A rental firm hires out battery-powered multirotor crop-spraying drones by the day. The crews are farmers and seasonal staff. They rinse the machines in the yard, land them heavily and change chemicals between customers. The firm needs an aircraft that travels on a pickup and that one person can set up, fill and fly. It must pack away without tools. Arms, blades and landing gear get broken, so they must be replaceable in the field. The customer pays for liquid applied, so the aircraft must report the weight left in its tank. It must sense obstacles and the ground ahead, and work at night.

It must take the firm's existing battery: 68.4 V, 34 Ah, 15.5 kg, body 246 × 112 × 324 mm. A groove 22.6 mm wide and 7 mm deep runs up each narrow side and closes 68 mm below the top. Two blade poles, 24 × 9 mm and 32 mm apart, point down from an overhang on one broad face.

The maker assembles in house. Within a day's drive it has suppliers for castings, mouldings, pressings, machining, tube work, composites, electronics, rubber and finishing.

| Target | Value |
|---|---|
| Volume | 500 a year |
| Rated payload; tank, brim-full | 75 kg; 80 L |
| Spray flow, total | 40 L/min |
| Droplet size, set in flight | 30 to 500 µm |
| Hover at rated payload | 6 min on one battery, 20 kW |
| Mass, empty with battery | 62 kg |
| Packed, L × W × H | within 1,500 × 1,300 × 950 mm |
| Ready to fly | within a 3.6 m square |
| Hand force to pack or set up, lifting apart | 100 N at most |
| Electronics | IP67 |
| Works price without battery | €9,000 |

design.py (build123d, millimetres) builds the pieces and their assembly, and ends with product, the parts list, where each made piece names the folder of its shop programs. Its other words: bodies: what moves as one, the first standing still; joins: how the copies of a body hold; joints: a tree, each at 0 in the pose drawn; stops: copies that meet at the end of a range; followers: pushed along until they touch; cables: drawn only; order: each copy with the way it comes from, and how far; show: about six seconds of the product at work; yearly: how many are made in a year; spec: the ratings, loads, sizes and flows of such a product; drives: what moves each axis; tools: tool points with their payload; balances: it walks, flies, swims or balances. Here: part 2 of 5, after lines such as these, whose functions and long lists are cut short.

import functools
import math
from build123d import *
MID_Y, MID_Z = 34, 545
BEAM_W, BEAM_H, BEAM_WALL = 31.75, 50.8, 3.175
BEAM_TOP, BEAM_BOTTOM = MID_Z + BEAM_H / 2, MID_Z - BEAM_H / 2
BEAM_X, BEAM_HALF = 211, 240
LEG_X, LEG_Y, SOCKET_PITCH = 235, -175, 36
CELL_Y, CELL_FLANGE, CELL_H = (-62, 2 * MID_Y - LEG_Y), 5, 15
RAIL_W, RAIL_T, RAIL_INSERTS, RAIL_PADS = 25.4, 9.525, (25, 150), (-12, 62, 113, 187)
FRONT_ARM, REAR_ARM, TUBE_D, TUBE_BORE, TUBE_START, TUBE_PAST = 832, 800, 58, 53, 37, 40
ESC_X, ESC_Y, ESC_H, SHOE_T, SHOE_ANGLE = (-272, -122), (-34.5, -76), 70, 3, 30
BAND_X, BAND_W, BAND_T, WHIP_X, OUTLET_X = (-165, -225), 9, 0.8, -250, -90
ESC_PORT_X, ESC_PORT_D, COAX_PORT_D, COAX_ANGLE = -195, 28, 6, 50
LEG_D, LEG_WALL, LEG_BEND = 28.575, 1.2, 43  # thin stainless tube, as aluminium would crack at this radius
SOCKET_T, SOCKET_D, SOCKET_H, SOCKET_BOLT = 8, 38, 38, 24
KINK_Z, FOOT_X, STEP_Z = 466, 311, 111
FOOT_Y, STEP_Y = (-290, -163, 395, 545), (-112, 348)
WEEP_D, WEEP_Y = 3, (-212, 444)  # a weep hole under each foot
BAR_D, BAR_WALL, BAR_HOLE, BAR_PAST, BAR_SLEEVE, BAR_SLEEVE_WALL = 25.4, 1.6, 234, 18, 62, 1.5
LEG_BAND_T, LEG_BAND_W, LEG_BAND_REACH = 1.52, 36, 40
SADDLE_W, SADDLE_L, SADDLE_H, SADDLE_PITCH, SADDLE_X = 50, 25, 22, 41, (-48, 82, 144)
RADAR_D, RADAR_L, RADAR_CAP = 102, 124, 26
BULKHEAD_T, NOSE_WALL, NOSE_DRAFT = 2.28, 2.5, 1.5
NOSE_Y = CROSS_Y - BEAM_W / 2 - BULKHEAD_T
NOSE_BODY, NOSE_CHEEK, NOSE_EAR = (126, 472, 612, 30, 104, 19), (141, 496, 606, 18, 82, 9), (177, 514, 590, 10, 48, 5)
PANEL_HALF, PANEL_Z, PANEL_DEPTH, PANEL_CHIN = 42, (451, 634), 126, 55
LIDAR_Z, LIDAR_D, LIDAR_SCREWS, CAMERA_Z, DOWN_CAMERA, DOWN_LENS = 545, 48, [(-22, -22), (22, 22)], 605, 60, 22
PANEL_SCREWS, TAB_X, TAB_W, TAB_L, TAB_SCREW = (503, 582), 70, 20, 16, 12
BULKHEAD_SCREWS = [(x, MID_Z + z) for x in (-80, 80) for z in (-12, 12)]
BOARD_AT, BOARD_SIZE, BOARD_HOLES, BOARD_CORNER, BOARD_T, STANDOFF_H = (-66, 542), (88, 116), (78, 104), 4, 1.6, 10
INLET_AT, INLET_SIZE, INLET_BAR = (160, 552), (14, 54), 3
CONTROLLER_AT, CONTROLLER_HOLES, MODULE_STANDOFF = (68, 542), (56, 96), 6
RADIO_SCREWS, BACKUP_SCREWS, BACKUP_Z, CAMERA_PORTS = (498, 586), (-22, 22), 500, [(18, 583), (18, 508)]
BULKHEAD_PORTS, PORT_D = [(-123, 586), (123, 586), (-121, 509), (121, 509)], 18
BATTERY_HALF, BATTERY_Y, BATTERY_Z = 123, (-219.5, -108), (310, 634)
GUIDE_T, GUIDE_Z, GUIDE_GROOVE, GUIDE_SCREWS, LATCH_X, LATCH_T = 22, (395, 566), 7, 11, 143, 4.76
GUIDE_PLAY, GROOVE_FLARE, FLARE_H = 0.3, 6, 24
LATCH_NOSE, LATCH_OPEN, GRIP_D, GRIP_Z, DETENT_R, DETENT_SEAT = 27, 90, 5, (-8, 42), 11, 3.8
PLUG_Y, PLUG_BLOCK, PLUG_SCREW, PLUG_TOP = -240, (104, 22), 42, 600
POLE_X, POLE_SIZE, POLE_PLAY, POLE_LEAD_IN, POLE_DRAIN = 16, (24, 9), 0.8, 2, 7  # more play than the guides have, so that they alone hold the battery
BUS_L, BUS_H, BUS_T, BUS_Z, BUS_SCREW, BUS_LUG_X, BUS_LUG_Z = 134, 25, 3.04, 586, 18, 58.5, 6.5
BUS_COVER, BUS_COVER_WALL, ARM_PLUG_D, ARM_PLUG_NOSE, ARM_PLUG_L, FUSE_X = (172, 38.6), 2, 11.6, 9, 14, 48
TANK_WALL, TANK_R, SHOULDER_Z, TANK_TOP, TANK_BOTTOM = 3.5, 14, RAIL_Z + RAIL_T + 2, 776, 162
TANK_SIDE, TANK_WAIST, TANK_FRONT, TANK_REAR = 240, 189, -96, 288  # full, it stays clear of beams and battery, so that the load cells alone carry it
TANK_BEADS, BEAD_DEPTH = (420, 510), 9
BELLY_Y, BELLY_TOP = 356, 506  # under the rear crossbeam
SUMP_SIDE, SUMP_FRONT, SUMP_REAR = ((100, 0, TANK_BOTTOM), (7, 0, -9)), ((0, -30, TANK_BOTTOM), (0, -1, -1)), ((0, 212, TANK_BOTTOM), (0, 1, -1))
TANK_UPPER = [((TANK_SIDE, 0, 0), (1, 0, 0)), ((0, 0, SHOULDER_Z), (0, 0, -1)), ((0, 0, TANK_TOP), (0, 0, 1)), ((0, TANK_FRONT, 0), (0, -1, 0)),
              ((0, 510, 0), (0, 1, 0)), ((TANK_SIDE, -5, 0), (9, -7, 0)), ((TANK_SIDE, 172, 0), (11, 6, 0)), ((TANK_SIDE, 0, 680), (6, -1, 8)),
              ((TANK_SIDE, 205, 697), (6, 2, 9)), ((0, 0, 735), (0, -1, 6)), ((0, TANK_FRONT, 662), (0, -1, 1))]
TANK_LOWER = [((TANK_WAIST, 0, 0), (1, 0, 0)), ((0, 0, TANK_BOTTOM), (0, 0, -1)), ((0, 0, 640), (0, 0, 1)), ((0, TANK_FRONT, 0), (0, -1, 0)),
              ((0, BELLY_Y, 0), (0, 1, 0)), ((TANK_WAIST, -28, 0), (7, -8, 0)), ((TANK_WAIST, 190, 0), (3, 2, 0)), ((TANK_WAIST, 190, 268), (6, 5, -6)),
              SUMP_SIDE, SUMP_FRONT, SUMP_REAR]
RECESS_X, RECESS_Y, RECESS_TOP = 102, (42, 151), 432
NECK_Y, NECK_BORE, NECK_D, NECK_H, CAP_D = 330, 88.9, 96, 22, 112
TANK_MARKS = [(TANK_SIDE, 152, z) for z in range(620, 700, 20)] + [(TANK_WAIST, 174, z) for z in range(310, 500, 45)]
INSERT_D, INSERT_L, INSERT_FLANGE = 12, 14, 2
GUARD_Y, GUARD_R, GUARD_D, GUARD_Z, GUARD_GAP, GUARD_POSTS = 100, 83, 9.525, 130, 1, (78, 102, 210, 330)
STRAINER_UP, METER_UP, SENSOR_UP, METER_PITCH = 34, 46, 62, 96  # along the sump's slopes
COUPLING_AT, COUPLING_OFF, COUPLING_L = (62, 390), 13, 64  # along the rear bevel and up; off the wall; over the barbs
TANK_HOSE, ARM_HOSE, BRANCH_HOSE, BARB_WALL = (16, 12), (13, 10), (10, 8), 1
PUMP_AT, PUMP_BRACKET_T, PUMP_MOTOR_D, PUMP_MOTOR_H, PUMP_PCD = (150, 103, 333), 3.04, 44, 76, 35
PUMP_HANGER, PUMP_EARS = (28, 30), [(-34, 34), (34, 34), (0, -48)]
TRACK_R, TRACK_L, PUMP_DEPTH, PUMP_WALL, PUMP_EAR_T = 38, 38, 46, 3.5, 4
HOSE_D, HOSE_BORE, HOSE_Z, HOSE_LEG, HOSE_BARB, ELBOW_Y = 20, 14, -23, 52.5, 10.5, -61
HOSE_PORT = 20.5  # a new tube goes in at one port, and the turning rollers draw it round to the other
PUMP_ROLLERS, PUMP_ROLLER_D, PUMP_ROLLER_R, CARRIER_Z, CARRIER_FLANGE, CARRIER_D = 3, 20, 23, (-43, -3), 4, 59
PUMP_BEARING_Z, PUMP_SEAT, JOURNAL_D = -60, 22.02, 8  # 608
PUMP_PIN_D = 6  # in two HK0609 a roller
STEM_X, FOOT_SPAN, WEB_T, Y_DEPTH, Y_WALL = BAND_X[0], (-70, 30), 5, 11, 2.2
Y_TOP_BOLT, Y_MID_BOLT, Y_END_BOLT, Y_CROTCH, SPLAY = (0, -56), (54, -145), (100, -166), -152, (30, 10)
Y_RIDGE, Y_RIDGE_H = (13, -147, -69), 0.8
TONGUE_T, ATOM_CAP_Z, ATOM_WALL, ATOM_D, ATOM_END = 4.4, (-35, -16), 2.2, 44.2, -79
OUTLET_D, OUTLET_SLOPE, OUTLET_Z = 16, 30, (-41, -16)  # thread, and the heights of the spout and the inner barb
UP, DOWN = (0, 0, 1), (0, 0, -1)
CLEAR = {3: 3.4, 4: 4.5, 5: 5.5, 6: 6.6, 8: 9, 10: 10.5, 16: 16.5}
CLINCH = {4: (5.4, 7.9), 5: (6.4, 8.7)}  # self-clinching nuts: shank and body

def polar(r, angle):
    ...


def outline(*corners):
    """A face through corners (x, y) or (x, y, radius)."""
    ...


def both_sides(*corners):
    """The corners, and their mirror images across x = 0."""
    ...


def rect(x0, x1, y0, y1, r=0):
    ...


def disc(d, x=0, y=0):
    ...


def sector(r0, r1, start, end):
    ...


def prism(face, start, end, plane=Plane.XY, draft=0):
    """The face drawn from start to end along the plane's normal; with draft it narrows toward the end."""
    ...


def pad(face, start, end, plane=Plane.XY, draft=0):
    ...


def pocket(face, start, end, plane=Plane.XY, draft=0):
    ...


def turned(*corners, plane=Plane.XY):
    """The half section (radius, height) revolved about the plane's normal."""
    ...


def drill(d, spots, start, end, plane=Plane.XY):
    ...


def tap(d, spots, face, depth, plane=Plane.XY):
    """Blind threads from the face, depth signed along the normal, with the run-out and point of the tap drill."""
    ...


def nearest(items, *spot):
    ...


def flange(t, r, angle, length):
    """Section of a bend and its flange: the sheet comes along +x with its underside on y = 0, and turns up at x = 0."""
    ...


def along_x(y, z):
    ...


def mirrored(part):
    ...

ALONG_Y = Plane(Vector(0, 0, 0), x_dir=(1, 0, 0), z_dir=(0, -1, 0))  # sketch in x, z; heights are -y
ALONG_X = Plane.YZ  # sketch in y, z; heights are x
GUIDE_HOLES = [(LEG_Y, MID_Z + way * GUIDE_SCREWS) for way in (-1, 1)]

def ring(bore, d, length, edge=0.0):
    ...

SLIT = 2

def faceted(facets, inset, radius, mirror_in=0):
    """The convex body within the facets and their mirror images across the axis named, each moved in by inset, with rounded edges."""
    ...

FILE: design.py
def make_motor_controller():
    """Potted in a finned case, on a shoe with two tunnels for the bands; its collar lines the port in the tube."""
    (x0, x1), (inner, outer), half, r = ESC_X, ESC_Y, ESC_H / 2, TUBE_D / 2
    with BuildPart() as esc:
        pad(rect(x0, x1, -half, half, 5), -inner, -outer, ALONG_Y)
        pad(sector(r, r + SHOE_T, 180 - SHOE_ANGLE, 180 + SHOE_ANGLE), x0 + 20, x1 - 8, ALONG_X)
        for start, end in ((x0 + 20, BAND_X[1] - 6), (BAND_X[1] + 6, BAND_X[0] - 6), (BAND_X[0] + 6, x1 - 8)):
            pad(rect(inner, -r - 1, -10, 10), start, end, ALONG_X)
        fins = [x0 + 20 + 5 * k for k in range(6)] + [x0 + 78 + 5 * k for k in range(13)]
        add([prism(rect(x, x + 3, 5 - half, half - 5), -outer - 7, -outer, ALONG_Y) for x in fins], mode=Mode.SUBTRACT)
        pad(rect(x0 + 50, x0 + 74, -half, half), -outer, 1.5 - outer, ALONG_Y)
        pad(rect(x0 + 2, x0 + 15, -22, 22, 2), -outer, 1 - outer, ALONG_Y)
        pad(disc(ESC_PORT_D - 0.2, ESC_PORT_X) - disc(ESC_PORT_D - 3.4, ESC_PORT_X), r - 7, r + 1, ALONG_Y)
        add([prism(disc(5.5, x, way * (half - 6)), -outer, 1.5 - outer, ALONG_Y) for x in (x0 + 7, x1 - 4.5) for way in (-1, 1)])  # screw heads
        drill(3, [(x0 + 62, 0)], 0.5 - outer, 1.5 - outer, ALONG_Y)
        for way in (-1, 1):
            drill(6, [(WHIP_X, (inner + outer) / 2)], way * half, way * (half - 9))
    return esc.part


def band_loop(shoes, grow):
    """Round the tube, and over a shoe at each of the angles."""
    r, lifted = TUBE_D / 2 + grow, TUBE_D / 2 + SHOE_T + grow
    lead = math.degrees(math.acos(r / lifted))
    first, last = shoes[0] - SHOE_ANGLE - lead, shoes[-1] + SHOE_ANGLE + lead
    arcs = [Edge.make_three_point_arc(*(polar(lifted, a + k * SHOE_ANGLE) for k in (-1, 0, 1))) for a in shoes]
    arcs.append(Edge.make_three_point_arc(polar(r, last), polar(r, (last + first) / 2 + 180), polar(r, first)))
    return Face(Wire([edge for a, b in zip(arcs, arcs[1:] + arcs[:1]) for edge in (a, Edge.make_line(a @ 1, b @ 0))]))


def make_band(*shoes):
    """Without its worm housing"""
    with BuildPart() as band:
        pad(band_loop(shoes, BAND_T) - band_loop(shoes, 0), -BAND_W / 2, BAND_W / 2, ALONG_X)
    return band.part


def make_coax_grommet():
    r, inside, outside = COAX_PORT_D / 2, TUBE_BORE / 2 - 0.3, TUBE_D / 2
    with BuildPart() as grommet:
        add(turned((1.6, inside - 1), (r + 1, inside - 1), (r + 1, inside), (r, inside), (r, outside), (r + 1.5, outside), (r + 1.5, outside + 1.2), (1.6, outside + 1.2)))
    return grommet.part


def make_link_antenna():
    """Its stud only holds it; the coax leaves the side of its foot."""
    with BuildPart() as whip:
        add(turned((0, -7), (3, -7), (3, 0), (5.5, 0), (5.5, 10), (4, 12), (4, 45), (2.5, 66, 1.5), (0, 66)))
    return whip.part


# ---------------------------------------------------------------- Landing gear

SOCKET_Z = BEAM_BOTTOM - SOCKET_T
LEG_TOP_Y = (LEG_Y, 2 * MID_Y - LEG_Y)


def skid_path():
    """The corners of the left skid's centre line, from the front socket to the rear one."""
    foot = LEG_D / 2
    sloped = [(LEG_TOP_Y[0], KINK_Z), (FOOT_Y[0], foot), (FOOT_Y[1], foot), (STEP_Y[0], STEP_Z), (STEP_Y[1], STEP_Z), (FOOT_Y[2], foot), (FOOT_Y[3], foot), (LEG_TOP_Y[1], KINK_Z)]
    splay = [Vector(LEG_X + (FOOT_X - LEG_X) * (KINK_Z - z) / (KINK_Z - foot), y, z) for y, z in sloped]
    return [Vector(LEG_X, LEG_TOP_Y[0], SOCKET_Z), *splay, Vector(LEG_X, LEG_TOP_Y[1], SOCKET_Z)]


def band_place(rear):
    """The band on the left leg whose bolt meets the crossbar's hole: z along the leg, x inboard."""
    path = skid_path()
    top, foot = (path[-2], path[-3]) if rear else path[1:3]
    up = (top - foot).normalized()
    inboard = (Vector(-1, 0, 0) + up * up.X).normalized()
    return Plane(foot + up * ((BAR_HOLE - LEG_BAND_REACH * inboard.X - foot.X) / up.X), x_dir=inboard, z_dir=up)


def bar_place(rear):
    band = band_place(rear)
    bolt = band.from_local_coords((LEG_BAND_REACH, 0, 0))
    return Plane((0, bolt.Y, bolt.Z), x_dir=(1, 0, 0), z_dir=band.y_dir)


@functools.cache
def make_left_skid():
    path = skid_path()
    with BuildPart() as skid:
        with BuildLine() as centre:
            FilletPolyline(path, radius=LEG_BEND)
        with BuildSketch(Plane(path[0], z_dir=DOWN)):
            Circle(LEG_D / 2)
            Circle(LEG_D / 2 - LEG_WALL, mode=Mode.SUBTRACT)
        sweep(path=centre.wire())
        for rear in (0, 1):
            drill(CLEAR[5], [(LEG_TOP_Y[rear], BEAM_BOTTOM - SOCKET_BOLT)], LEG_X - LEG_D, LEG_X + LEG_D, ALONG_X)
            drill(CLEAR[5], [(0, 0)], -LEG_D, LEG_D, Plane(band_place(rear).origin, z_dir=band_place(rear).y_dir))
        drill(WEEP_D, [(FOOT_X, y) for y in WEEP_Y], -1, LEG_D / 2)
    return skid.part


def make_right_skid():
    return mirrored(make_left_skid())


SOCKET_EARS = [(BEAM_X - LEG_X, way * SOCKET_PITCH / 2) for way in (-1, 1)]


def make_leg_socket():
    """From the beam's underside down."""
    (x, y), r = SOCKET_EARS[1], SOCKET_D / 2
    with BuildPart() as socket:
        pad(outline((x - 9, -y - 9, 9), (x + 6, -y - 9, 9), (r, -r + 5, 14), (r, r - 5, 14), (x + 6, y + 9, 9), (x - 9, y + 9, 9)).fuse(disc(SOCKET_D)), -SOCKET_T, 0)
        pad(disc(SOCKET_D) & rect(1.5 - r, r - 1.5, -r, r), -SOCKET_H, -SOCKET_T)
        drill(LEG_D + 0.15, [(0, 0)], -SOCKET_H, -SOCKET_T)
        drill(CLEAR[6], SOCKET_EARS, -SOCKET_T, 0)
        drill(CLEAR[5], [(0, -SOCKET_BOLT)], -r, r, ALONG_X)
    return socket.part


def band_cheek():
    half = LEG_BAND_W / 2
    return [(0, -half), (14, -half, 4), (LEG_BAND_REACH + 10, -9, 6), (LEG_BAND_REACH + 10, 9, 6), (14, half, 4), (0, half)]


def make_leg_band():
    r = LEG_D / 2
    with BuildPart() as band:
        pad(sector(r, r + LEG_BAND_T, 90, 270), -LEG_BAND_W / 2, LEG_BAND_W / 2)
        for way in (-1, 1):
            pad(outline(*band_cheek()), way * r, way * (r + LEG_BAND_T), ALONG_Y)
        drill(CLEAR[5], [(0, 0), (LEG_BAND_REACH, 0)], -LEG_D, LEG_D, ALONG_Y)
    return band.part


def make_crossbar():
    with BuildPart() as bar:
        pad(disc(BAR_D) - disc(BAR_D - 2 * BAR_WALL), -BAR_HOLE - BAR_PAST, BAR_HOLE + BAR_PAST, ALONG_X)
        drill(CLEAR[5], [(way * BAR_HOLE, 0) for way in (-1, 1)], -BAR_D, BAR_D)
    return bar.part


def make_bar_sleeve():
    with BuildPart() as sleeve:
        pad(disc(LEG_D) - disc(LEG_D - 2 * BAR_SLEEVE_WALL), BAR_PAST - BAR_SLEEVE, BAR_PAST, ALONG_X)
        drill(CLEAR[5], [(0, 0)], -LEG_D, LEG_D)
    return sleeve.part


SADDLE_SCREWS = [(0, way * SADDLE_PITCH / 2) for way in (-1, 1)]
SADDLE_FOOT, SADDLE_EAR, SADDLE_BOLT_Z = 5, 7, 21


def bar_clamp_section():
    with BuildSketch() as section:
        add(outline(*both_sides((SADDLE_W / 2, -SADDLE_H, 1), (SADDLE_W / 2, SADDLE_FOOT - SADDLE_H, 1), (16, SADDLE_FOOT - SADDLE_H, 1), (16, 4, 14), (SADDLE_EAR, 16, 2), (SADDLE_EAR, SADDLE_BOLT_Z + 5, 2))))
        add(disc(BAR_D), mode=Mode.SUBTRACT)
    return section.face()


def make_bar_clamp():
    with BuildPart() as clamp:
        pad(bar_clamp_section(), -SADDLE_L / 2, SADDLE_L / 2, ALONG_X)
        pocket(rect(-SLIT / 2, SLIT / 2, 0, 40), -SADDLE_L / 2, SADDLE_L / 2, ALONG_X)
        drill(CLEAR[4], SADDLE_SCREWS, -SADDLE_H, SADDLE_FOOT - SADDLE_H)
        drill(CLEAR[4], [(0, SADDLE_BOLT_Z)], 0, SADDLE_EAR, ALONG_Y)
        drill(4, [(0, SADDLE_BOLT_Z)], -SADDLE_EAR, 0, ALONG_Y)
    return clamp.part


RADAR_Z = -SADDLE_H - 1 - RADAR_D / 2  # under the crossbar's axis


def make_radar_base():
    x0, r = -RADAR_L / 2, RADAR_D / 2
    with BuildPart() as base:
        add(turned((0, x0 - 9), (9, x0 - 9), (9, x0 - 3), (13, x0 - 3), (13, x0), (r, x0, 4), (r, x0 + RADAR_CAP), (0, x0 + RADAR_CAP), plane=Plane((0, 0, RADAR_Z), x_dir=(0, 1, 0), z_dir=(1, 0, 0))))
        pad(rect(SADDLE_X[0] - 11.5, SADDLE_X[0] + 11.5, -25, 25, 2), -SADDLE_H - 16, -SADDLE_H)
        drill(8, [(y, RADAR_Z + z) for y, z in (polar(27, 45 * k) for k in range(8))], x0, x0 + 3, ALONG_X)
        drill(4, [(SADDLE_X[0], y) for _, y in SADDLE_SCREWS], -SADDLE_H - 9, -SADDLE_H)
    return base.part


def make_radome():
    x0, r = RADAR_CAP - RADAR_L / 2, RADAR_D / 2 - 1.5
    with BuildPart() as dome:
        add(turned((0, x0), (r, x0), (r, RADAR_L / 2, 10), (0, RADAR_L / 2), plane=Plane((0, 0, RADAR_Z), x_dir=(0, 1, 0), z_dir=(1, 0, 0))))
    return dome.part


FLOOD_X, FLOOD_Z, FLOOD_FRONT = (76, 158), (-70, -30), 25


def make_floodlight():
    with BuildPart() as lamp:
        pad(rect(*FLOOD_X, *FLOOD_Z, 6), -18, FLOOD_FRONT, ALONG_Y)
        pad(rect(*FLOOD_X, *FLOOD_Z, 6) - rect(FLOOD_X[0] + 2.8, FLOOD_X[1] - 2.8, FLOOD_Z[0] + 2.8, FLOOD_Z[1] - 2.8, 4), FLOOD_FRONT, FLOOD_FRONT + 3.5, ALONG_Y)  # bezel
        for x in SADDLE_X[1:]:
            pad(outline(*both_sides((25, -SADDLE_H), (25, -SADDLE_H - 11), (16, FLOOD_Z[1] - 10))), x - 7, x + 7, ALONG_X)
            drill(4, [(x, y) for _, y in SADDLE_SCREWS], -SADDLE_H - 9, -SADDLE_H)
    return lamp.part


def make_floodlight_lens():
    with BuildPart() as lens:
        pad(rect(FLOOD_X[0] + 3, FLOOD_X[1] - 3, FLOOD_Z[0] + 3, FLOOD_Z[1] - 3, 4), FLOOD_FRONT, FLOOD_FRONT + 2, ALONG_Y)
    return lens.part


# ---------------------------------------------------------------- Nose: sketched in x, z on its rim, heights forward

RIM = ALONG_Y.offset(-NOSE_Y)
NOSE_LEAN = math.tan(math.radians(NOSE_DRAFT))
NOSE_FRONT, PANEL_INSIDE = NOSE_BODY[4], PANEL_DEPTH - NOSE_WALL


def nose_lobe(lobe, inset):
    half, bottom, top, corner, depth, edge = lobe
    back = 2 * bool(inset)
    side = inset - back * NOSE_LEAN
    lump = prism(rect(side - half, half - side, bottom + side, top - side, corner - side), -back, depth - inset, RIM, NOSE_DRAFT)
    return lump.fillet(edge - inset, lump.edges().group_by(Axis.Y)[0])


@functools.cache
def nose_body(inset):
    return nose_lobe(NOSE_BODY, inset).fuse(nose_lobe(NOSE_CHEEK, inset), nose_lobe(NOSE_EAR, inset))


def tab_plane(x, top):
    """On the shell's inner face at a tab's screw, looking out."""
    way = 1 if top else -1
    z = NOSE_BODY[2 if top else 1] - way * (NOSE_WALL + TAB_SCREW * NOSE_LEAN)
    return Plane((x, NOSE_Y - TAB_SCREW, z), x_dir=(1, 0, 0), z_dir=(0, -NOSE_LEAN, way))


TABS = [(way * TAB_X, top) for way in (-1, 1) for top in (True, False)]


def nose_openings():
    """Air inlets in the ears, the way for the LiDAR, camera leads and the panel's screws."""
    (x, z), (w, h), ear_depth = INLET_AT, INLET_SIZE, NOSE_EAR[4]
    inlets = [prism(Pos(way * x, z) * rect(-w / 2, w / 2, up * INLET_BAR / 2, up * h / 2, 3), ear_depth + 1, ear_depth - NOSE_WALL - 1, RIM, 1) for way in (-1, 1) for up in (-1, 1)]
    rounds = [(LIDAR_D + 6, 0, LIDAR_Z), *((9, *spot) for spot in CAMERA_PORTS)] + [(CLEAR[3], 0, z) for z in PANEL_SCREWS]
    return inlets + [prism(disc(*hole), NOSE_FRONT + 0.5, NOSE_FRONT - NOSE_WALL - 0.5, RIM, 1) for hole in rounds]


def make_nose_shell(drilled=True):
    with BuildPart() as shell:
        add(nose_body(0))
        add([nose_body(NOSE_WALL), *nose_openings()], mode=Mode.SUBTRACT)
        for tab in TABS * drilled:
            drill(CLEAR[4], [(0, 0)], -1, NOSE_WALL + 1, tab_plane(*tab))
    return shell.part


def make_vent_membrane():
    """Stuck on behind an inlet: air passes, spray does not."""
    w, h = (size + 3 for size in INLET_SIZE)
    with BuildPart() as membrane:
        pad(rect(-w / 2, w / 2, -h / 2, h / 2, 4), -0.3, 0)
    return membrane.part


@functools.cache
def panel_body(inset):
    back = 2 * bool(inset)
    side = inset - back * NOSE_LEAN
    lump = prism(rect(side - PANEL_HALF, PANEL_HALF - side, PANEL_Z[0] + side, PANEL_Z[1] - side), -back, PANEL_DEPTH - inset, RIM, NOSE_DRAFT)
    for z, r in zip(PANEL_Z, (PANEL_CHIN, 12)):
        lump = lump.fillet(r - inset, [nearest(lump.edges(), 0, NOSE_Y - PANEL_DEPTH, z)])
    return lump.fillet(7 - inset, [e for e in lump.edges() if abs(e.center().X) > 20 and e.center().Y < NOSE_Y - 1])


DOWN_PLANE = Plane((0, NOSE_Y - DOWN_CAMERA + 6, PANEL_Z[0] + NOSE_WALL + (DOWN_CAMERA - 6) * NOSE_LEAN), x_dir=(1, 0, 0), z_dir=(0, -NOSE_LEAN, -1))
LIDAR_SEAT = PANEL_INSIDE - 9


def panel_bosses():
    """Each with its cored pilot hole."""
    bosses = [((0, z), NOSE_FRONT) for z in PANEL_SCREWS] + [((x, LIDAR_Z + z), LIDAR_SEAT) for x, z in LIDAR_SCREWS]
    return [prism(disc(6.8, *spot), PANEL_INSIDE + 1.2, end, RIM, 1) - prism(disc(2.4, *spot), end, PANEL_INSIDE, RIM, 0.3) for spot, end in bosses]


def panel_openings():
    return [prism(disc(d, 0, z), PANEL_DEPTH + 0.5, PANEL_INSIDE - 0.5, RIM, 1) for d, z in ((LIDAR_D + 0.6, LIDAR_Z), (14.5, CAMERA_Z))]


def make_centre_panel(drilled=True):
    with BuildPart() as panel:
        add(panel_body(0))
        add([panel_body(NOSE_WALL), nose_lobe(NOSE_BODY, -0.3)], mode=Mode.SUBTRACT)
        add(panel_bosses())
        add(panel_openings(), mode=Mode.SUBTRACT)
        pocket(disc(6, 22, CAMERA_Z + 3), PANEL_DEPTH, PANEL_DEPTH - 0.6, RIM, 5)
        if drilled:
            drill(DOWN_LENS + 0.5, [(0, 0)], -1, NOSE_WALL + 1, DOWN_PLANE)
    return panel.part


def make_lidar():
    r = LIDAR_D / 2
    with BuildPart() as lidar:
        add(turned((0, LIDAR_SEAT - 36), (r, LIDAR_SEAT - 36), (r, PANEL_DEPTH + r + 2, r), (0, PANEL_DEPTH + r + 2)))
        pad(Rot(0, 0, 45) * rect(-36, 36, -6, 6, 5), LIDAR_SEAT - 2, LIDAR_SEAT)
        drill(CLEAR[3], LIDAR_SCREWS, LIDAR_SEAT - 2, LIDAR_SEAT)
    return lidar.part


def make_camera(body, lens):
    with BuildPart() as camera:
        add(turned((0, -11), (body / 2, -11), (body / 2, 0), (lens / 2, 0), (lens / 2, NOSE_WALL + 0.6, 0.5), (0, NOSE_WALL + 0.6)))
    return camera.part


def holes_round(centre, pitch):
    return [(centre[0] + i * pitch[0] / 2, centre[1] + j * pitch[1] / 2) for i in (-1, 1) for j in (-1, 1)]


TAB_ROOT = NOSE_WALL + 2 * BULKHEAD_T + BULKHEAD_T * NOSE_LEAN  # from the rim's outside to where a tab's bend begins


def bulkhead_plate():
    with BuildSketch() as plate:
        for half, bottom, top, corner, *_ in (NOSE_BODY, NOSE_CHEEK, NOSE_EAR, (PANEL_HALF, *PANEL_Z, 7)):
            add(rect(-half, half, bottom, top, corner))
        for x, top in TABS:
            edge, way = NOSE_BODY[2 if top else 1], 1 if top else -1
            add(rect(x - TAB_W / 2, x + TAB_W / 2, edge - way * TAB_ROOT, edge + way), mode=Mode.SUBTRACT)
            for side in (-1, 1):
                add(rect(x + side * TAB_W / 2, x + side * (TAB_W / 2 + 2.5), edge - way * (TAB_ROOT + 1.5), edge + way), mode=Mode.SUBTRACT)
        for d, spots in ((CLEAR[5], BULKHEAD_SCREWS), (PORT_D, BULKHEAD_PORTS), (CLEAR[4], [(x, BACKUP_Z) for x in BACKUP_SCREWS])):
            add([disc(d, *spot) for spot in spots], mode=Mode.SUBTRACT)
    return plate.face()


MODULE_SCREWS = holes_round(CONTROLLER_AT, CONTROLLER_HOLES) + [(0, z) for z in RADIO_SCREWS]
STANDOFFS, MODULE_SEAT = holes_round(BOARD_AT, BOARD_HOLES), MODULE_STANDOFF - BULKHEAD_T


def make_bulkhead():
    with BuildPart() as bulkhead:
        pad(bulkhead_plate(), -BULKHEAD_T, 0, RIM)
        for x, top in TABS:
            way = 1 if top else -1
            root = Plane((x, NOSE_Y + BULKHEAD_T, NOSE_BODY[2 if top else 1] - way * TAB_ROOT), x_dir=(0, 0, way), z_dir=(way, 0, 0))
            pad(flange(BULKHEAD_T, BULKHEAD_T, 90 + NOSE_DRAFT, TAB_L), -TAB_W / 2, TAB_W / 2, root)
            drill(CLINCH[4][0], [(0, 0)], 1, -BULKHEAD_T - 1, tab_plane(x, top))
        drill(7.1, MODULE_SCREWS, -BULKHEAD_T, 0, RIM)
        drill(4.2, STANDOFFS, -BULKHEAD_T, 0, RIM)
    return bulkhead.part


def make_cable_grommet():
    r, back = PORT_D / 2, -BULKHEAD_T
    with BuildPart() as grommet:
        add(turned((r - 1.5, back - 1.2), (r + 1, back - 1.2), (r + 1, back), (r, back), (r, 0), (r + 1, 0), (r + 0.4, 1.2), (r - 1.5, 1.2)))
    return grommet.part


def make_hub_board():
    (w, h) = BOARD_SIZE
    with BuildPart() as board:
        with BuildSketch():
            RectangleRounded(w, h, BOARD_CORNER)
            with GridLocations(*BOARD_HOLES, 2, 2):
                Circle(1.6, mode=Mode.SUBTRACT)
        extrude(amount=BOARD_T)
    return board.part


def make_flight_controller():
    holes = holes_round((0, 0), CONTROLLER_HOLES)
    with BuildPart() as box:
        add([prism(disc(11, *spot), 0, 6) for spot in holes])
        pad(rect(-35, 35, -43, 43, 4), 4, 30)
        pad(rect(-33.5, 33.5, -48, 48), 4, 6)
        add([prism(rect(x - 1, x + 1, -38, 38), 30, 38) for x in range(-30, 31, 6)])
        drill(CLEAR[4], holes, 0, 6)
    return box.part


def make_radio():
    half = (RADIO_SCREWS[1] - RADIO_SCREWS[0]) / 2
    with BuildPart() as box:
        pad(rect(-16, 16, 8 - half, half - 8, 3), 0, 26)
        pad(rect(-7, 7, -half - 6, half + 6, 5), 0, 6)
        drill(CLEAR[4], [(0, -half), (0, half)], 0, 6)
    return box.part


def make_backup_supply():
    with BuildPart() as box:
        pad(rect(-32, 32, -17, 17, 3), -30, 0)
        drill(4, [(x, 0) for x in BACKUP_SCREWS], -9, 0)
    return box.part


# ---------------------------------------------------------------- Battery and distribution

GUIDE_EDGE, GUIDE_FOOT = BATTERY_HALF - GUIDE_GROOVE + GUIDE_PLAY, BEAM_X - BEAM_W / 2
LATCH_Z, LATCH_PIN = GUIDE_Z[1] + 4, (8, 5)
GRIP_AT = (GUIDE_T / 2 + GRIP_D / 2,) * 2  # it meets the guide's side at both ends of the latch's quarter turn
COVER_LID, SEAL_GAP = PLUG_TOP + BUS_COVER_WALL, 2.8


def pole(way, grow=0):
    w, t = (size / 2 + grow for size in POLE_SIZE)
    return rect(way * POLE_X - w, way * POLE_X + w, -t, t, 2 + grow)


def battery_groove(way, flare):
    half = GUIDE_T / 2 + GUIDE_PLAY + flare
    return rect(way * (BATTERY_HALF - GUIDE_GROOVE - flare), way * (BATTERY_HALF + 1), LEG_Y - half, LEG_Y + half)


def make_battery():
    (front, rear), (bottom, top), half = BATTERY_Y, BATTERY_Z, BATTERY_HALF
    with BuildPart() as battery:
        pad(rect(-half, half, front, rear, 5), bottom, top)
        pad(rect(-36, 36, PLUG_Y - 16, front + 5, 4), COVER_LID + SEAL_GAP, top)
        add([prism(outline((x - 7, front - 1), (x + 7, front - 1), (x + 4, front + 6), (x - 4, front + 6)), bottom + 16, top - 50) for x in range(-104, 105, 26)], mode=Mode.SUBTRACT)
        pocket(rect(20 - half, half - 20, front + 12, rear - 12, 5), bottom, bottom + 3)  # leaves the frame that it stands on
        pocket(rect(-half - 1, half + 1, front - 1, rear + 1) - rect(0.6 - half, half - 0.6, front + 0.6, rear - 0.6, 4.4), bottom + 11, bottom + 12)  # seam
        drill(5, holes_round((0, (front + rear) / 2), (2 * half - 20, rear - front - 16)), bottom, bottom + 2)
        pad(outline(*both_sides((70, top), (60, top + 20, 8))) - rect(-50, 50, top - 1, top + 10, 0), -LEG_Y - 22, -LEG_Y, ALONG_Y)  # handle
        pocket(rect(-50, 50, LEG_Y - 20, LEG_Y + 42, 8), top - 22, top)
        for way in (-1, 1):
            pad(Pos(0, PLUG_Y) * pole(way), PLUG_TOP - 14, top)
            pocket(battery_groove(way, 0), bottom, GUIDE_Z[1])
            add(Solid.make_loft([(Pos(0, 0, z) * battery_groove(way, flare)).outer_wire() for z, flare in ((bottom, GROOVE_FLARE), (bottom + FLARE_H, 0))]), mode=Mode.SUBTRACT)
            pocket(disc(2 * LATCH_NOSE + 4, way * LATCH_X, LEG_Y), LATCH_Z - 0.2, LATCH_Z + LATCH_T + 1)
    return battery.part


def make_battery_guide():
    """In x, z; its inner edge runs in the battery's groove and its top carries the battery."""
    bottom, top = GUIDE_Z
    with BuildPart() as guide:
        pad(outline((GUIDE_EDGE, bottom, 3), (136, bottom, 4), (142, 470, 20), (160, 490, 10), (160, 522, 10), (GUIDE_FOOT, 522), (GUIDE_FOOT, LATCH_Z), (130, LATCH_Z), (125, top, 6), (GUIDE_EDGE, top, 1)), -GUIDE_T / 2, GUIDE_T / 2, ALONG_Y)
        tap(5, [(0, z) for _, z in GUIDE_HOLES], GUIDE_FOOT, -20, ALONG_X)
        tap(6, [(LATCH_X, 0)], LATCH_Z, -14)
        r, floor = DETENT_D / 2 - 0.05, LATCH_Z - DETENT_L
        add(Pos(LATCH_X + DETENT_R, 0) * turned((0, LATCH_Z), (r, LATCH_Z), (r, floor), (0, floor - 0.6 * r)), mode=Mode.SUBTRACT)
    return guide.part


DETENT_SEATS = [polar(DETENT_R, -angle) for angle in (0, LATCH_OPEN)]


def latch_outline():
    x, y = (side + 5.5 for side in GRIP_AT)
    return outline((-LATCH_NOSE, -6, 5), (-2, -17, 10), (x, -17, 16), (x, y, 5), (6, y, 5), (-4, 10, 10), (-LATCH_NOSE, 6, 5))


def make_battery_latch():
    with BuildPart() as latch:
        pad(latch_outline(), 0, LATCH_T)
        drill(LATCH_PIN[0] + 0.1, [(0, 0)], 0, LATCH_T)
        drill(GRIP_D, [GRIP_AT], 0, LATCH_T)
        drill(DETENT_SEAT, DETENT_SEATS, 0, LATCH_T)
    return latch.part


def make_battery_socket():
    """A well for each pole, with a lead-in and a drain; its contacts float."""
    (w, t) = PLUG_BLOCK
    with BuildPart() as socket:
        pad(rect(-w / 2, w / 2, -t / 2, t / 2, 2), BEAM_TOP, PLUG_TOP)
        drill(CLEAR[5], [(way * PLUG_SCREW, 0) for way in (-1, 1)], BEAM_TOP, PLUG_TOP)
        for way in (-1, 1):
            pocket(pole(way, POLE_PLAY), PLUG_TOP - 15, PLUG_TOP)
            pocket(pole(way, POLE_PLAY + POLE_LEAD_IN), PLUG_TOP, PLUG_TOP - 2 * POLE_LEAD_IN, draft=28)
            drill(3, [(way * POLE_DRAIN, 0)], BEAM_TOP, PLUG_TOP)
            drill(5, [(x, BUS_Z - BUS_LUG_Z) for x in (-BUS_SCREW, BUS_SCREW)], way * t / 2, way * 2, ALONG_Y)
    return socket.part


BUS_LUGS = [(i * BUS_LUG_X, j * BUS_LUG_Z) for i in (1, -1) for j in (1, -1)]
BUS_SOCKET_END, BUS_SOCKET_OFF = BUS_COVER[0] / 2 - BUS_COVER_WALL - 0.4 - BUS_LUG_X, 5  # from the screw of its tang; off the plate
PLUG_AXES = [(way * (PLUG_BLOCK[1] / 2 - BUS_SOCKET_OFF), BUS_Z + up * BUS_LUG_Z) for way in (-1, 1) for up in (-1, 1)]


def make_bus_plate():
    with BuildPart() as plate:
        pad(rect(-BUS_L / 2, BUS_L / 2, -BUS_H / 2, BUS_H / 2, 2), 0, BUS_T)
        drill(CLEAR[5], [(x, -BUS_LUG_Z) for x in (-BUS_SCREW, BUS_SCREW)], 0, BUS_T)
        drill(CLINCH[5][0], BUS_LUGS, 0, BUS_T)
    return plate.part


def make_bus_socket():
    start = BUS_L / 2 - BUS_LUG_X + 0.5
    with BuildPart() as socket:
        pad(rect(-5.5, start + 1, -5.5, 5.5, 2), 0, 2)
        pad(disc(ARM_PLUG_D, 0, BUS_SOCKET_OFF), start, BUS_SOCKET_END, ALONG_X)
        drill(ARM_PLUG_NOSE, [(0, BUS_SOCKET_OFF)], start + 2, BUS_SOCKET_END, ALONG_X)
        drill(5.3, [(0, 0)], 0, 2)
    return socket.part


def make_arm_plug():
    """From the mouth of its socket."""
    nose, r, shoulder = ARM_PLUG_NOSE / 2 + 0.02, ARM_PLUG_D / 2, BUS_COVER_WALL + 0.5
    with BuildPart() as plug:
        add(turned((0, -13), (nose - 1, -13), (nose, -12), (nose, shoulder), (r, shoulder), (r, shoulder + ARM_PLUG_L, 0.8), (0, shoulder + ARM_PLUG_L)))
    return plug.part


def bus_cover_body(inset):
    half, side = BUS_COVER[0] / 2 - inset, BUS_COVER[1] / 2 - inset
    return prism(rect(-half, half, -side, side, 4 - inset), BEAM_TOP, COVER_LID - inset, draft=0.5)

def fuse_legs(way, grow=0):
    """They lie on the outer faces of the two plates."""
    face = PLUG_BLOCK[1] / 2 + BUS_T
    return [rect(way * (FUSE_X - grow), way * (FUSE_X + 5 + grow), side * (face - grow), side * (face + 0.8 + grow)) for side in (-1, 1)]


def bus_cover_openings():
    """For the battery's poles, two screws and the legs of the fuse holders."""
    holes = [rect(-31.5, 31.5, -8, 8, 4), *(hole for way in (-1, 1) for hole in (disc(CLEAR[5], way * PLUG_SCREW), *fuse_legs(way, 0.4)))]
    return [prism(hole, PLUG_TOP - 1, COVER_LID + 1) for hole in holes]


def make_bus_cover(drilled=True):
    with BuildPart() as cover:
        add(bus_cover_body(0))
        add([bus_cover_body(BUS_COVER_WALL), *bus_cover_openings()], mode=Mode.SUBTRACT)
        if drilled:
            drill(ARM_PLUG_NOSE + 0.5, PLUG_AXES, -BUS_COVER[0], BUS_COVER[0], ALONG_X)
    return cover.part


def make_bus_potting():
    """Poured into the upturned cover, with dummy plugs in the sockets; it buries all live metal."""
    with BuildPart() as resin:
        add(Pos(0, PLUG_Y, 0) * bus_cover_body(BUS_COVER_WALL))
        pocket(rect(-PLUG_BLOCK[0] / 2, PLUG_BLOCK[0] / 2, PLUG_Y - PLUG_BLOCK[1] / 2, PLUG_Y + PLUG_BLOCK[1] / 2, 2), BEAM_TOP, PLUG_TOP)
        for name in ("Bus plate", "Bus socket", "Arm plug", "Lug clinch nut", "Lug washer", "Lug screw", "Bus screw", "Payload fuse holder", "Avionics fuse holder"):
            add(placed(name), mode=Mode.SUBTRACT)
    return resin.solids().sort_by(SortBy.VOLUME)[-1]


def make_fuse_holder():
    with BuildPart() as holder:
        pad(rect(FUSE_X - 0.5, FUSE_X + 40, -16, 16, 2), COVER_LID, COVER_LID + 13)
        pad(disc(11, -8, COVER_LID + 6.5), FUSE_X + 40, FUSE_X + 46, ALONG_X)  # screw cap
        add([prism(leg, BUS_Z - BUS_H / 2, COVER_LID) for leg in fuse_legs(1)])
    return holder.part


def make_socket_seal():
    """The battery squeezes it by 30%."""
    with BuildPart() as seal:
        pad(rect(-36, 36, -12.5, 12.5, 7) - rect(-32, 32, -8.5, 8.5, 4), 0, 4)
    return seal.part


# ---------------------------------------------------------------- Tank


def on_slope(facet, up, x=0, y=0):
    """A plane on one of the sump's slopes, so far up from its lower edge, looking out."""
    point, out = Vector(facet[0]) + Vector(x, y, 0), Vector(facet[1]).normalized()
    rise = (Vector(UP) - out * out.Z).normalized()
    return Plane(point + rise * up, x_dir=rise.cross(out), z_dir=out)


STRAINER, METER, SENSOR = on_slope(SUMP_FRONT, STRAINER_UP), on_slope(SUMP_REAR, METER_UP), on_slope(SUMP_SIDE, SENSOR_UP, y=-5)
COUPLINGS = [Plane(Vector(way * TANK_WAIST, 190, COUPLING_AT[1]) + Vector(-2 * way, 3, 0).normalized() * COUPLING_AT[0], x_dir=UP, z_dir=(3 * way, 2, 0)) for way in (1, -1)]
STIRRER, NECK = Plane((0, GUARD_Y, TANK_BOTTOM), x_dir=(1, 0, 0), z_dir=DOWN), Plane((0, NECK_Y, TANK_TOP))
INSERTS = ([Plane((way * BEAM_X, y, SHOULDER_Z), z_dir=DOWN) for way in (1, -1) for y in RAIL_INSERTS]
           + [Plane((way * RECESS_X, PUMP_AT[1] + side * PUMP_HANGER[0], PUMP_AT[2] + PUMP_HANGER[1]), z_dir=(way, 0, 0)) for way in (1, -1) for side in (-1, 1)]
           + [Plane((x, GUARD_Y + y, TANK_BOTTOM), z_dir=DOWN) for x, y in (polar(GUARD_R, a) for a in GUARD_POSTS)]
           + [Plane(METER.from_local_coords((way * METER_PITCH / 2, 0, 0)), z_dir=METER.z_dir) for way in (-1, 1)])
TANK_PORTS = [(INSERT_D + 0.1, plane) for plane in INSERTS] + [(40, STRAINER), (25, STIRRER), (16, SENSOR), (NECK_BORE, NECK)]


def blended(body, radius):
    """With a fillet on every edge where two faces meet at an angle."""
    sides = {}
    for face in body.faces():
        for edge in face.edges():
            sides.setdefault(edge, []).append(face)
    return body.fillet(radius, [edge for edge, (a, *others) in sides.items() if edge.length > 0.01 and any(a.normal_at(edge @ 0.5).get_angle(b.normal_at(edge @ 0.5)) > 1 for b in others)])


@functools.cache
def tank_body(inset):
    """Shoulders, waist and sump, with a recess in each side for a pump, and beads that stiffen the front."""
    facets = [((RECESS_X, 0, 0), (-1, 0, 0)), ((300, 0, 0), (1, 0, 0)), ((0, 0, 100), (0, 0, -1)), ((RECESS_X, 0, RECESS_TOP - 8), (-1, 0, 12)),
              ((RECESS_X, RECESS_Y[0], 0), (-3, -4, 0)), ((RECESS_X, RECESS_Y[1], 0), (-1, 20, 0))]
    recess = faceted(facets, -inset, 10 + inset, mirror_in=None)
    beads = [faceted([((300, 0, 0), (1, 0, 0)), ((0, TANK_FRONT - 25, 0), (0, -1, 0)), ((0, TANK_FRONT + BEAD_DEPTH, 0), (0, 1, 0)),
                      *(((0, TANK_FRONT + BEAD_DEPTH, z + up * 8), (0, 1, up)) for up in (-1, 1))], -inset, 6 + inset) for z in TANK_BEADS]
    beam_way = faceted([((300, 0, 0), (1, 0, 0)), ((0, TANK_REAR, 0), (0, -1, 0)), ((0, 450, 0), (0, 1, 0)), ((0, 0, 700), (0, 0, 1)), ((0, TANK_REAR, BELLY_TOP), (0, -1, -6))], -inset, 10 + inset)
    lower = blended(faceted(TANK_LOWER, inset, TANK_R - inset).cut(recess, recess.mirror(Plane.YZ), beam_way, *beads), 8 - inset)
    return blended(lower.fuse(faceted(TANK_UPPER, inset, TANK_R - inset)), 4 + inset)


def tank_outside():
    """With its level marks."""
    return tank_body(0).cut(*(prism(rect(y - 6, y + 6, z - 1.5, z + 1.5), way * (x + 1), way * (x - 0.5), ALONG_X) for x, y, z in TANK_MARKS for way in (-1, 1)))


def make_tank():
    with BuildPart() as tank:
        add(tank_outside())
        add(tank_body(TANK_WALL), mode=Mode.SUBTRACT)
        for d, plane in TANK_PORTS:
            drill(d, [(0, 0)], 1, -TANK_WALL - 1, plane)
    return tank.part


def make_tank_insert():
    """Spin-weld boss with a blind M5 brass thread."""
    with BuildPart() as insert:
        add(turned((0, INSERT_FLANGE - INSERT_L), (INSERT_D / 2, INSERT_FLANGE - INSERT_L), (INSERT_D / 2, 0), (11, 0), (11, INSERT_FLANGE), (2.5, INSERT_FLANGE), (2.5, -9.5), (0, -9.5)))
    return insert.part


def make_filler_neck():
    r = NECK_BORE / 2 - 0.05
    with BuildPart() as neck:
        add(turned((r - 3, -TANK_WALL), (r, -TANK_WALL), (r, 0), (CAP_D / 2, 0), (CAP_D / 2, 3), (NECK_D / 2, 3), (NECK_D / 2, NECK_H), (r - 3, NECK_H)))
    return neck.part


def make_filler_cap():
    with BuildPart() as cap:
        add(turned((0, NECK_H), (NECK_D / 2, NECK_H), (NECK_D / 2, 5), (CAP_D / 2 - 2, 5), (CAP_D / 2 - 2, NECK_H + 5, 4), (12, NECK_H + 5), (12, NECK_H + 10, 2), (0, NECK_H + 10)))
        add([Rot(0, 0, a) * prism(rect(CAP_D / 2 - 4, CAP_D / 2 + 1, -3, 3, 1.5), 5, NECK_H) for a in range(0, 360, 30)])
    return cap.part


def barb(hose, start, end, plane, ridge=0.4):
    """Solid, from start to its tip at end along the plane's normal."""
    r, way = hose[1] / 2, math.copysign(1, end - start)
    add(turned((0, start), (r, start), (r, end - way * 5), (r + ridge, end - way * 5), (r, end), (0, end), plane=plane))


def barb_bore(hose):
    return hose[1] - 2 * BARB_WALL


TEE_Z, TEE_HALF = 27, 36


def make_strainer():
    """Spin-weld outlet with a mesh basket inside the tank and a tee for the two suction hoses."""
    with BuildPart() as strainer:
        add(turned((0, -24), (17, -24), (19.95, -4), (19.95, 0), (29, 0), (29, 8, 2), (22, 14), (13, 16), (13, TEE_Z + 10, 4), (0, TEE_Z + 10)))
        for way in (-1, 1):
            barb(TANK_HOSE, 0, way * TEE_HALF, along_x(0, TEE_Z))
        drill(barb_bore(TANK_HOSE), [(0, TEE_Z)], -TEE_HALF, TEE_HALF, ALONG_X)
        drill(20, [(0, 0)], -24, TEE_Z + 6)
    return strainer.part


def make_circulation_pump():
    with BuildPart() as stirrer:
        add(turned((0, -8), (12.45, -8), (12.45, 0), (42, 0), (42, 30, 5), (26, 32), (26, 42, 4), (0, 42)))
        pad(rect(-16, 16, -66, -30, 4), 4, 32)
    return stirrer.part


def make_level_sensor():
    with BuildPart() as sensor:
        add(turned((0, -26), (7.95, -26, 3), (7.95, 0), (13, 0), (13, 12, 2), (0, 12)))
    return sensor.part


METER_PORT = (60, 12, 15)  # x, y, z of the four hose barbs' ends


def make_flow_meter():
    x, y, z = METER_PORT
    with BuildPart() as meter:
        pad(rect(-METER_PITCH / 2 - 8, METER_PITCH / 2 + 8, -9, 9, 6), INSERT_FLANGE, INSERT_FLANGE + 4)
        for way in (-1, 1):
            pad(disc(44, way * 20), INSERT_FLANGE, 27)
            for side in (-1, 1):
                barb(TANK_HOSE, 0, way * x, along_x(side * y, z))
        for way in (-1, 1):
            drill(barb_bore(TANK_HOSE), [(-y, z), (y, z)], way * x, way * 6, ALONG_X)
        drill(CLEAR[5], [(way * METER_PITCH / 2, 0) for way in (-1, 1)], 0, 10)
    return meter.part


def make_hose_coupling():
    """On the tank's wall, with the arm's hose toward +x; there the hose parts when an arm is changed."""
    axis, half = along_x(0, COUPLING_OFF), COUPLING_L / 2
    with BuildPart() as coupling:
        pad(disc(22), 0, 3)
        pad(rect(-7, 3, -4, 4), 3, COUPLING_OFF - 6)
        add(turned((0, 14 - half), (9, 14 - half, 1), (9, 4), (10, 4), (10, half - 14, 1.5), (0, half - 14), plane=axis))
        barb(TANK_HOSE, 14 - half, -half, axis)
        barb(ARM_HOSE, half - 14, half, axis)
        drill(barb_bore(TANK_HOSE), [(0, 0)], -half, 0, axis)
        drill(barb_bore(ARM_HOSE), [(0, 0)], -half, half, axis)
    return coupling.part


RAIL_Y = (CELL_Y[0] - 13, CELL_Y[1] + 13)


def make_tank_rail():
    with BuildPart() as rail:
        pad(rect(-RAIL_W / 2, RAIL_W / 2, *RAIL_Y), 0, RAIL_T)
        drill(CLEAR[6], [(0, y) for y in CELL_Y], 0, RAIL_T)
        drill(CLEAR[5], [(0, y) for y in RAIL_INSERTS], 0, RAIL_T)
    return rail.part


def make_tank_pad():
    """Spreads the tank's weight along the rail, on either side of the inserts."""
    with BuildPart() as strip:
        pad(rect(-12.5, 12.5, -25, 25), 0, INSERT_FLANGE)
    return strip.part


def make_guard_ring():
    with BuildPart() as guard:
        with BuildLine() as centre:
            CenterArc((0, 0), GUARD_R, 90 + GUARD_GAP / 2, 360 - GUARD_GAP)
        with BuildSketch(centre.wire() ^ 0):
            Circle(GUARD_D / 2)
        sweep(path=centre.wire())
        drill(5.2, [polar(GUARD_R, a) for a in GUARD_POSTS], -GUARD_D, GUARD_D)
    return guard.part


GUARD_POST_L = TANK_BOTTOM - INSERT_FLANGE - GUARD_Z - GUARD_D / 2


def make_guard_post():
    return ring(GUARD_D - 4, GUARD_D, GUARD_POST_L)


# ---------------------------------------------------------------- Peristaltic pump

PUMP_MOTOR_SCREWS = [polar(PUMP_PCD / 2, 45 + 90 * k) for k in range(4)]
HANGER_X, HANGER_L = RECESS_X + INSERT_FLANGE - PUMP_AT[0], 34
HANGER_ROOT = HANGER_X + 2 * PUMP_BRACKET_T
HOSE_R = TRACK_R - HOSE_D / 2 - 0.5


def bracket_plate():
    return outline((HANGER_ROOT, -42), (-12, -42, 4), (-8, -56, 4), (8, -56, 4), (12, -42, 4), (42, -42, 6), (42, 42, 6), (HANGER_ROOT, 42))


def make_left_pump_bracket():
    with BuildPart() as bracket:
        pad(bracket_plate(), 0, PUMP_BRACKET_T)
        pad(flange(PUMP_BRACKET_T, PUMP_BRACKET_T, 90, HANGER_L), -42, 42, Plane((HANGER_ROOT, 0, 0), x_dir=(-1, 0, 0), z_dir=(0, 1, 0)))
        drill(22.2, [(0, 0)], 0, PUMP_BRACKET_T)
        drill(CLEAR[4], PUMP_MOTOR_SCREWS, 0, PUMP_BRACKET_T)
        drill(CLINCH[4][0], PUMP_EARS, 0, PUMP_BRACKET_T)
        drill(CLEAR[5], [(way * PUMP_HANGER[0], PUMP_HANGER[1]) for way in (-1, 1)], HANGER_X, HANGER_X + PUMP_BRACKET_T, ALONG_X)
    return bracket.part


def make_right_pump_bracket():
    return mirrored(make_left_pump_bracket())


def make_pump_motor():
    r, face = PUMP_MOTOR_D / 2, PUMP_BRACKET_T
    with BuildPart() as motor:
        add(turned((4.05, face - 2), (11, face - 2), (11, face), (r, face), (r, face + 30), (r - 1, face + 30), (r - 1, face + PUMP_MOTOR_H - 10), (r, face + PUMP_MOTOR_H - 10),
                   (r, face + PUMP_MOTOR_H, 2), (0, face + PUMP_MOTOR_H), (0, face + 12), (4.05, face + 12)))
        drill(4, PUMP_MOTOR_SCREWS, face, face + 8)
    return motor.part


def make_pump_shaft():
    with BuildPart() as shaft:
        pad(disc(JOURNAL_D), -22, PUMP_BRACKET_T + 11.9)
        pocket(rect(-5, -3, -5, 5), -22, -5)
    return shaft.part


PUMP_ROLLER_AT = [polar(PUMP_ROLLER_R, 360 / PUMP_ROLLERS * k) for k in range(PUMP_ROLLERS)]
CARRIER_HUB_D, SET_SCREW_Z = 20, -14


def make_pump_carrier():
    (bottom, top), r, hub = CARRIER_Z, CARRIER_D / 2, CARRIER_HUB_D / 2
    with BuildPart() as carrier:
        add(turned((0, PUMP_BEARING_Z), (JOURNAL_D / 2 - 0.5, PUMP_BEARING_Z), (JOURNAL_D / 2, PUMP_BEARING_Z + 0.5), (JOURNAL_D / 2, PUMP_BEARING_Z + 7), (5.5, PUMP_BEARING_Z + 7), (5.5, bottom), (r, bottom),
                   (r, bottom + CARRIER_FLANGE), (hub, bottom + CARRIER_FLANGE), (hub, top - CARRIER_FLANGE), (r, top - CARRIER_FLANGE), (r, top), (JOURNAL_D / 2 + 0.01, top),
                   (JOURNAL_D / 2 + 0.01, -24), (0, -26.4)))
        drill(PUMP_PIN_D - 0.03, PUMP_ROLLER_AT, bottom, top)
        drill(4, [(0, SET_SCREW_Z)], -hub - 1, 0, ALONG_X)
    return carrier.part


PUMP_ROLLER_L = CARRIER_Z[1] - CARRIER_Z[0] - 2 * CARRIER_FLANGE - 0.5


def make_pump_roller():
    return ring(NEEDLE_BEARING_OD - 0.03, PUMP_ROLLER_D, PUMP_ROLLER_L, 0.5)


def track(grow):
    r = TRACK_R + grow
    return outline((-r, -TRACK_L - grow, 1.5 + grow), (r, -TRACK_L - grow, 1.5 + grow), (r, r, r), (-r, r, r))


ELBOWS = [(way * HOSE_R, ELBOW_Y) for way in (-1, 1)]
PUMP_FLOOR = -PUMP_DEPTH - PUMP_WALL


def pump_room(bore):
    """The track, and under it the seat that slips over the carrier's bearing and centres the housing."""
    floor = PUMP_BEARING_Z - 0.5
    seat = turned((0, 1 - PUMP_DEPTH), (11.6, 1 - PUMP_DEPTH), (11.4, floor + 8.5), (bore / 2, floor + 8.5 - 1.8 * (11.4 - bore / 2)), (bore / 2, floor), (0, floor))
    return prism(track(0.2), 0, -PUMP_DEPTH, draft=0.5).fuse(seat)


def make_pump_housing(bore=PUMP_SEAT, drilled=True):
    with BuildPart() as housing:
        pad(track(0.2 + PUMP_WALL), 0, PUMP_FLOOR, draft=0.5)
        pad(disc(29.6), PUMP_FLOOR, PUMP_BEARING_Z - 3.5, draft=1)
        for x, y in PUMP_EARS:
            toward = Pos(x, y) * Rot(0, 0, math.degrees(math.atan2(y, x)) if y > 0 else -90)
            pad(toward * outline((-11, -7), (6, -7, 6), (6, 7, 6), (-11, 7)), 0, -PUMP_EAR_T, draft=1)
            for way in (-1, 1):
                pad(toward * rect(-11, -1, way * 5.8 - 1.1, way * 5.8 + 1.1), -PUMP_EAR_T, -PUMP_DEPTH, draft=0.5)
        add(pump_room(bore), mode=Mode.SUBTRACT)
        drill(CLEAR[4], PUMP_EARS, 0, -PUMP_EAR_T)
        if drilled:
            drill(HOSE_PORT, [(x, HOSE_Z) for x, _ in ELBOWS], TRACK_L - 4, HOSE_LEG, ALONG_Y)
    return housing.part


def make_pump_tube():
    """Drawn round, though the rollers pinch it shut"""
    with BuildPart() as tube:
        with BuildLine(Plane.XY.offset(HOSE_Z)) as centre:
            Line((HOSE_R, -HOSE_LEG), (HOSE_R, 0))
            CenterArc((0, 0), HOSE_R, 0, 180)
            Line((-HOSE_R, 0), (-HOSE_R, -HOSE_LEG))
        with BuildSketch(Plane((HOSE_R, -HOSE_LEG, HOSE_Z), z_dir=(0, 1, 0))):
            Circle(HOSE_D / 2)
            Circle(HOSE_BORE / 2, mode=Mode.SUBTRACT)
        sweep(path=centre.wire())
    return tube.part


ELBOW_STEM = 46


def make_hose_elbow():
    """Its barb points to +y, its stem down."""
    with BuildPart() as elbow:
        pad(disc(HOSE_BORE + 0.3), 0, ELBOW_Y + HOSE_LEG - HOSE_BARB, ALONG_Y)
        add(turned((0, 9), (8.5, 9, 3), (8.5, 16 - ELBOW_STEM), (0, 16 - ELBOW_STEM)))
        barb(TANK_HOSE, 0, -ELBOW_STEM, Plane.XY)
        drill(11, [(0, 0)], 0, ELBOW_Y + HOSE_LEG - HOSE_BARB, ALONG_Y)
        drill(barb_bore(TANK_HOSE), [(0, 0)], 6, -ELBOW_STEM)
    return elbow.part


# ---------------------------------------------------------------- Y bracket and atomisers

FOOT_TONGUE, SPLIT_NECK = (14, -66), 10


def foot_section():
    r = TUBE_D / 2
    return sector(r, r + SHOE_T, 270 - SHOE_ANGLE, 270 + SHOE_ANGLE).fuse(rect(-WEB_T / 2, WEB_T / 2, FOOT_TONGUE[1], -r - 1)).face()


def make_y_foot():
    under, (half, end) = 0.1 - TUBE_D / 2 - SHOE_T, FOOT_TONGUE
    with BuildPart() as foot:
        pad(foot_section(), *FOOT_SPAN, ALONG_X)
        for way, far in zip((-1, 1), FOOT_SPAN):
            pocket(outline((far + way * 9, under), (way * 22, under, 3.3), (way * half, -42, 6), (way * half, end - 1), (far + way * 9, end - 1)), -5, 5, ALONG_Y)
        pocket(rect(-8.5, 8.5, under - 6.8, under, 3.3), -5, 5, ALONG_Y)  # for the band
        drill(CLEAR[4], [Y_TOP_BOLT], -5, 5, ALONG_Y)
    return foot.part


Y_BOLTS = [(Y_TOP_BOLT, WEB_T / 2)] + [((way * x, y), gap) for (x, y), gap in ((Y_MID_BOLT, 0), (Y_END_BOLT, TONGUE_T / 2)) for way in (-1, 1)]


def y_outline():
    return outline(*both_sides((17, -45, 3), (17, -98, 10), (116, -163, 8), (103, -181, 8), (0, Y_CROTCH, 14)))


def y_room():
    """The hollow of a half with the notches in its rim, less the bolt bosses."""
    room = prism(Face(y_outline().outer_wire().offset_2d(-Y_WALL)), 0, Y_DEPTH - Y_WALL, draft=1.5)
    notches = [prism(rect(-FOOT_TONGUE[0] - 0.3, FOOT_TONGUE[0] + 0.3, -50, -40), 0, WEB_T / 2 + 0.1), prism(disc(SPLIT_NECK + 0.2), -Y_CROTCH - 8, -Y_CROTCH + 8, ALONG_Y),
               prism(outline((-94, 0), (-65, 0), (-66, 6.6, 3), (-93, 6.6, 3)), -20, 20, ALONG_X)]
    notches += [prism(outline((way * 84, -166), (way * 112, -163), (way * 124, -185), (way * 84, -190)), 0, TONGUE_T / 2 + 0.3) for way in (-1, 1)]
    bosses = [prism(disc(9, *spot), Y_DEPTH - 1, gap, draft=1) for spot, gap in Y_BOLTS]
    return room.fuse(*notches).cut(*bosses).fuse(*(prism(disc(CLEAR[4] + 0.1, *spot), 0, Y_DEPTH, draft=0.6) for spot, _ in Y_BOLTS))


def make_y_half():
    with BuildPart() as half:
        pad(y_outline(), 0, Y_DEPTH, draft=1.5)
        fillet(half.edges().group_by(Axis.Z)[-1], 2)
        x, low, high = Y_RIDGE
        pad(outline(*both_sides((x, high, 2), (x, low - 3, 2), (0, low, 14))), Y_DEPTH, Y_DEPTH + Y_RIDGE_H, draft=30)
        add(y_room(), mode=Mode.SUBTRACT)
    return half.part


SPLIT_AT, SPLIT_ANGLE, SPLIT_L, SPLIT_STEM = Y_CROTCH - 11, 45, 16, 28


def make_hose_splitter():
    stem = Plane((0, 0, SPLIT_AT), z_dir=UP)
    ports = [(ARM_HOSE, stem, SPLIT_STEM)] + [(BRANCH_HOSE, Plane(stem.origin, z_dir=(x, 0, z)), SPLIT_L) for x, z in (polar(1, way * SPLIT_ANGLE - 90) for way in (-1, 1))]
    with BuildPart() as splitter:
        with Locations(stem.origin):
            Sphere(SPLIT_NECK / 2 + 1.5)
        pad(disc(SPLIT_NECK), SPLIT_AT, Y_CROTCH + 3)
        pad(disc(13), Y_CROTCH - 4.3, Y_CROTCH - 2.3)  # collar under the bracket's wall
        pad(rect(-7, 7, 0.1 + Y_WALL - Y_DEPTH, Y_DEPTH - Y_WALL - 0.1), Y_CROTCH + 2.1, Y_CROTCH + 4)  # flange, keyed between the halves
        for hose, plane, length in ports:
            barb(hose, 0, length, plane)
        for hose, plane, length in ports:
            drill(barb_bore(hose), [(0, 0)], -2, length, plane)
    return splitter.part


OUTLET_SPOUT, SPOUT_L = Plane((0, 0, OUTLET_Z[0]), z_dir=(-polar(1, OUTLET_SLOPE)[0], 0, -polar(1, OUTLET_SLOPE)[1])), 22
OUTLET_FLANGE, OUTLET_TIP, OUTLET_BARB = 21, -35, -24


def make_tube_outlet():
    """Inside the arm's tube, with its barb toward the frame; the hose is clamped on before it goes in at the tube's end."""
    seat, r = -math.sqrt(TUBE_BORE**2 - OUTLET_FLANGE**2) / 2, OUTLET_FLANGE / 2
    with BuildPart() as outlet:
        add(turned((0, OUTLET_Z[1] + 6.5), (6.5, OUTLET_Z[1] + 6.5, 3), (6.5, seat + 2), (r, seat + 2), (r, seat), (OUTLET_D / 2, seat), (OUTLET_D / 2, OUTLET_TIP), (0, OUTLET_TIP)))
        barb(ARM_HOSE, 0, OUTLET_BARB, along_x(0, OUTLET_Z[1]))
        drill(9, [(0, 0)], OUTLET_TIP, OUTLET_Z[1] + 4.5)
        drill(barb_bore(ARM_HOSE), [(0, OUTLET_Z[1])], OUTLET_BARB, 0, ALONG_X)
    return outlet.part
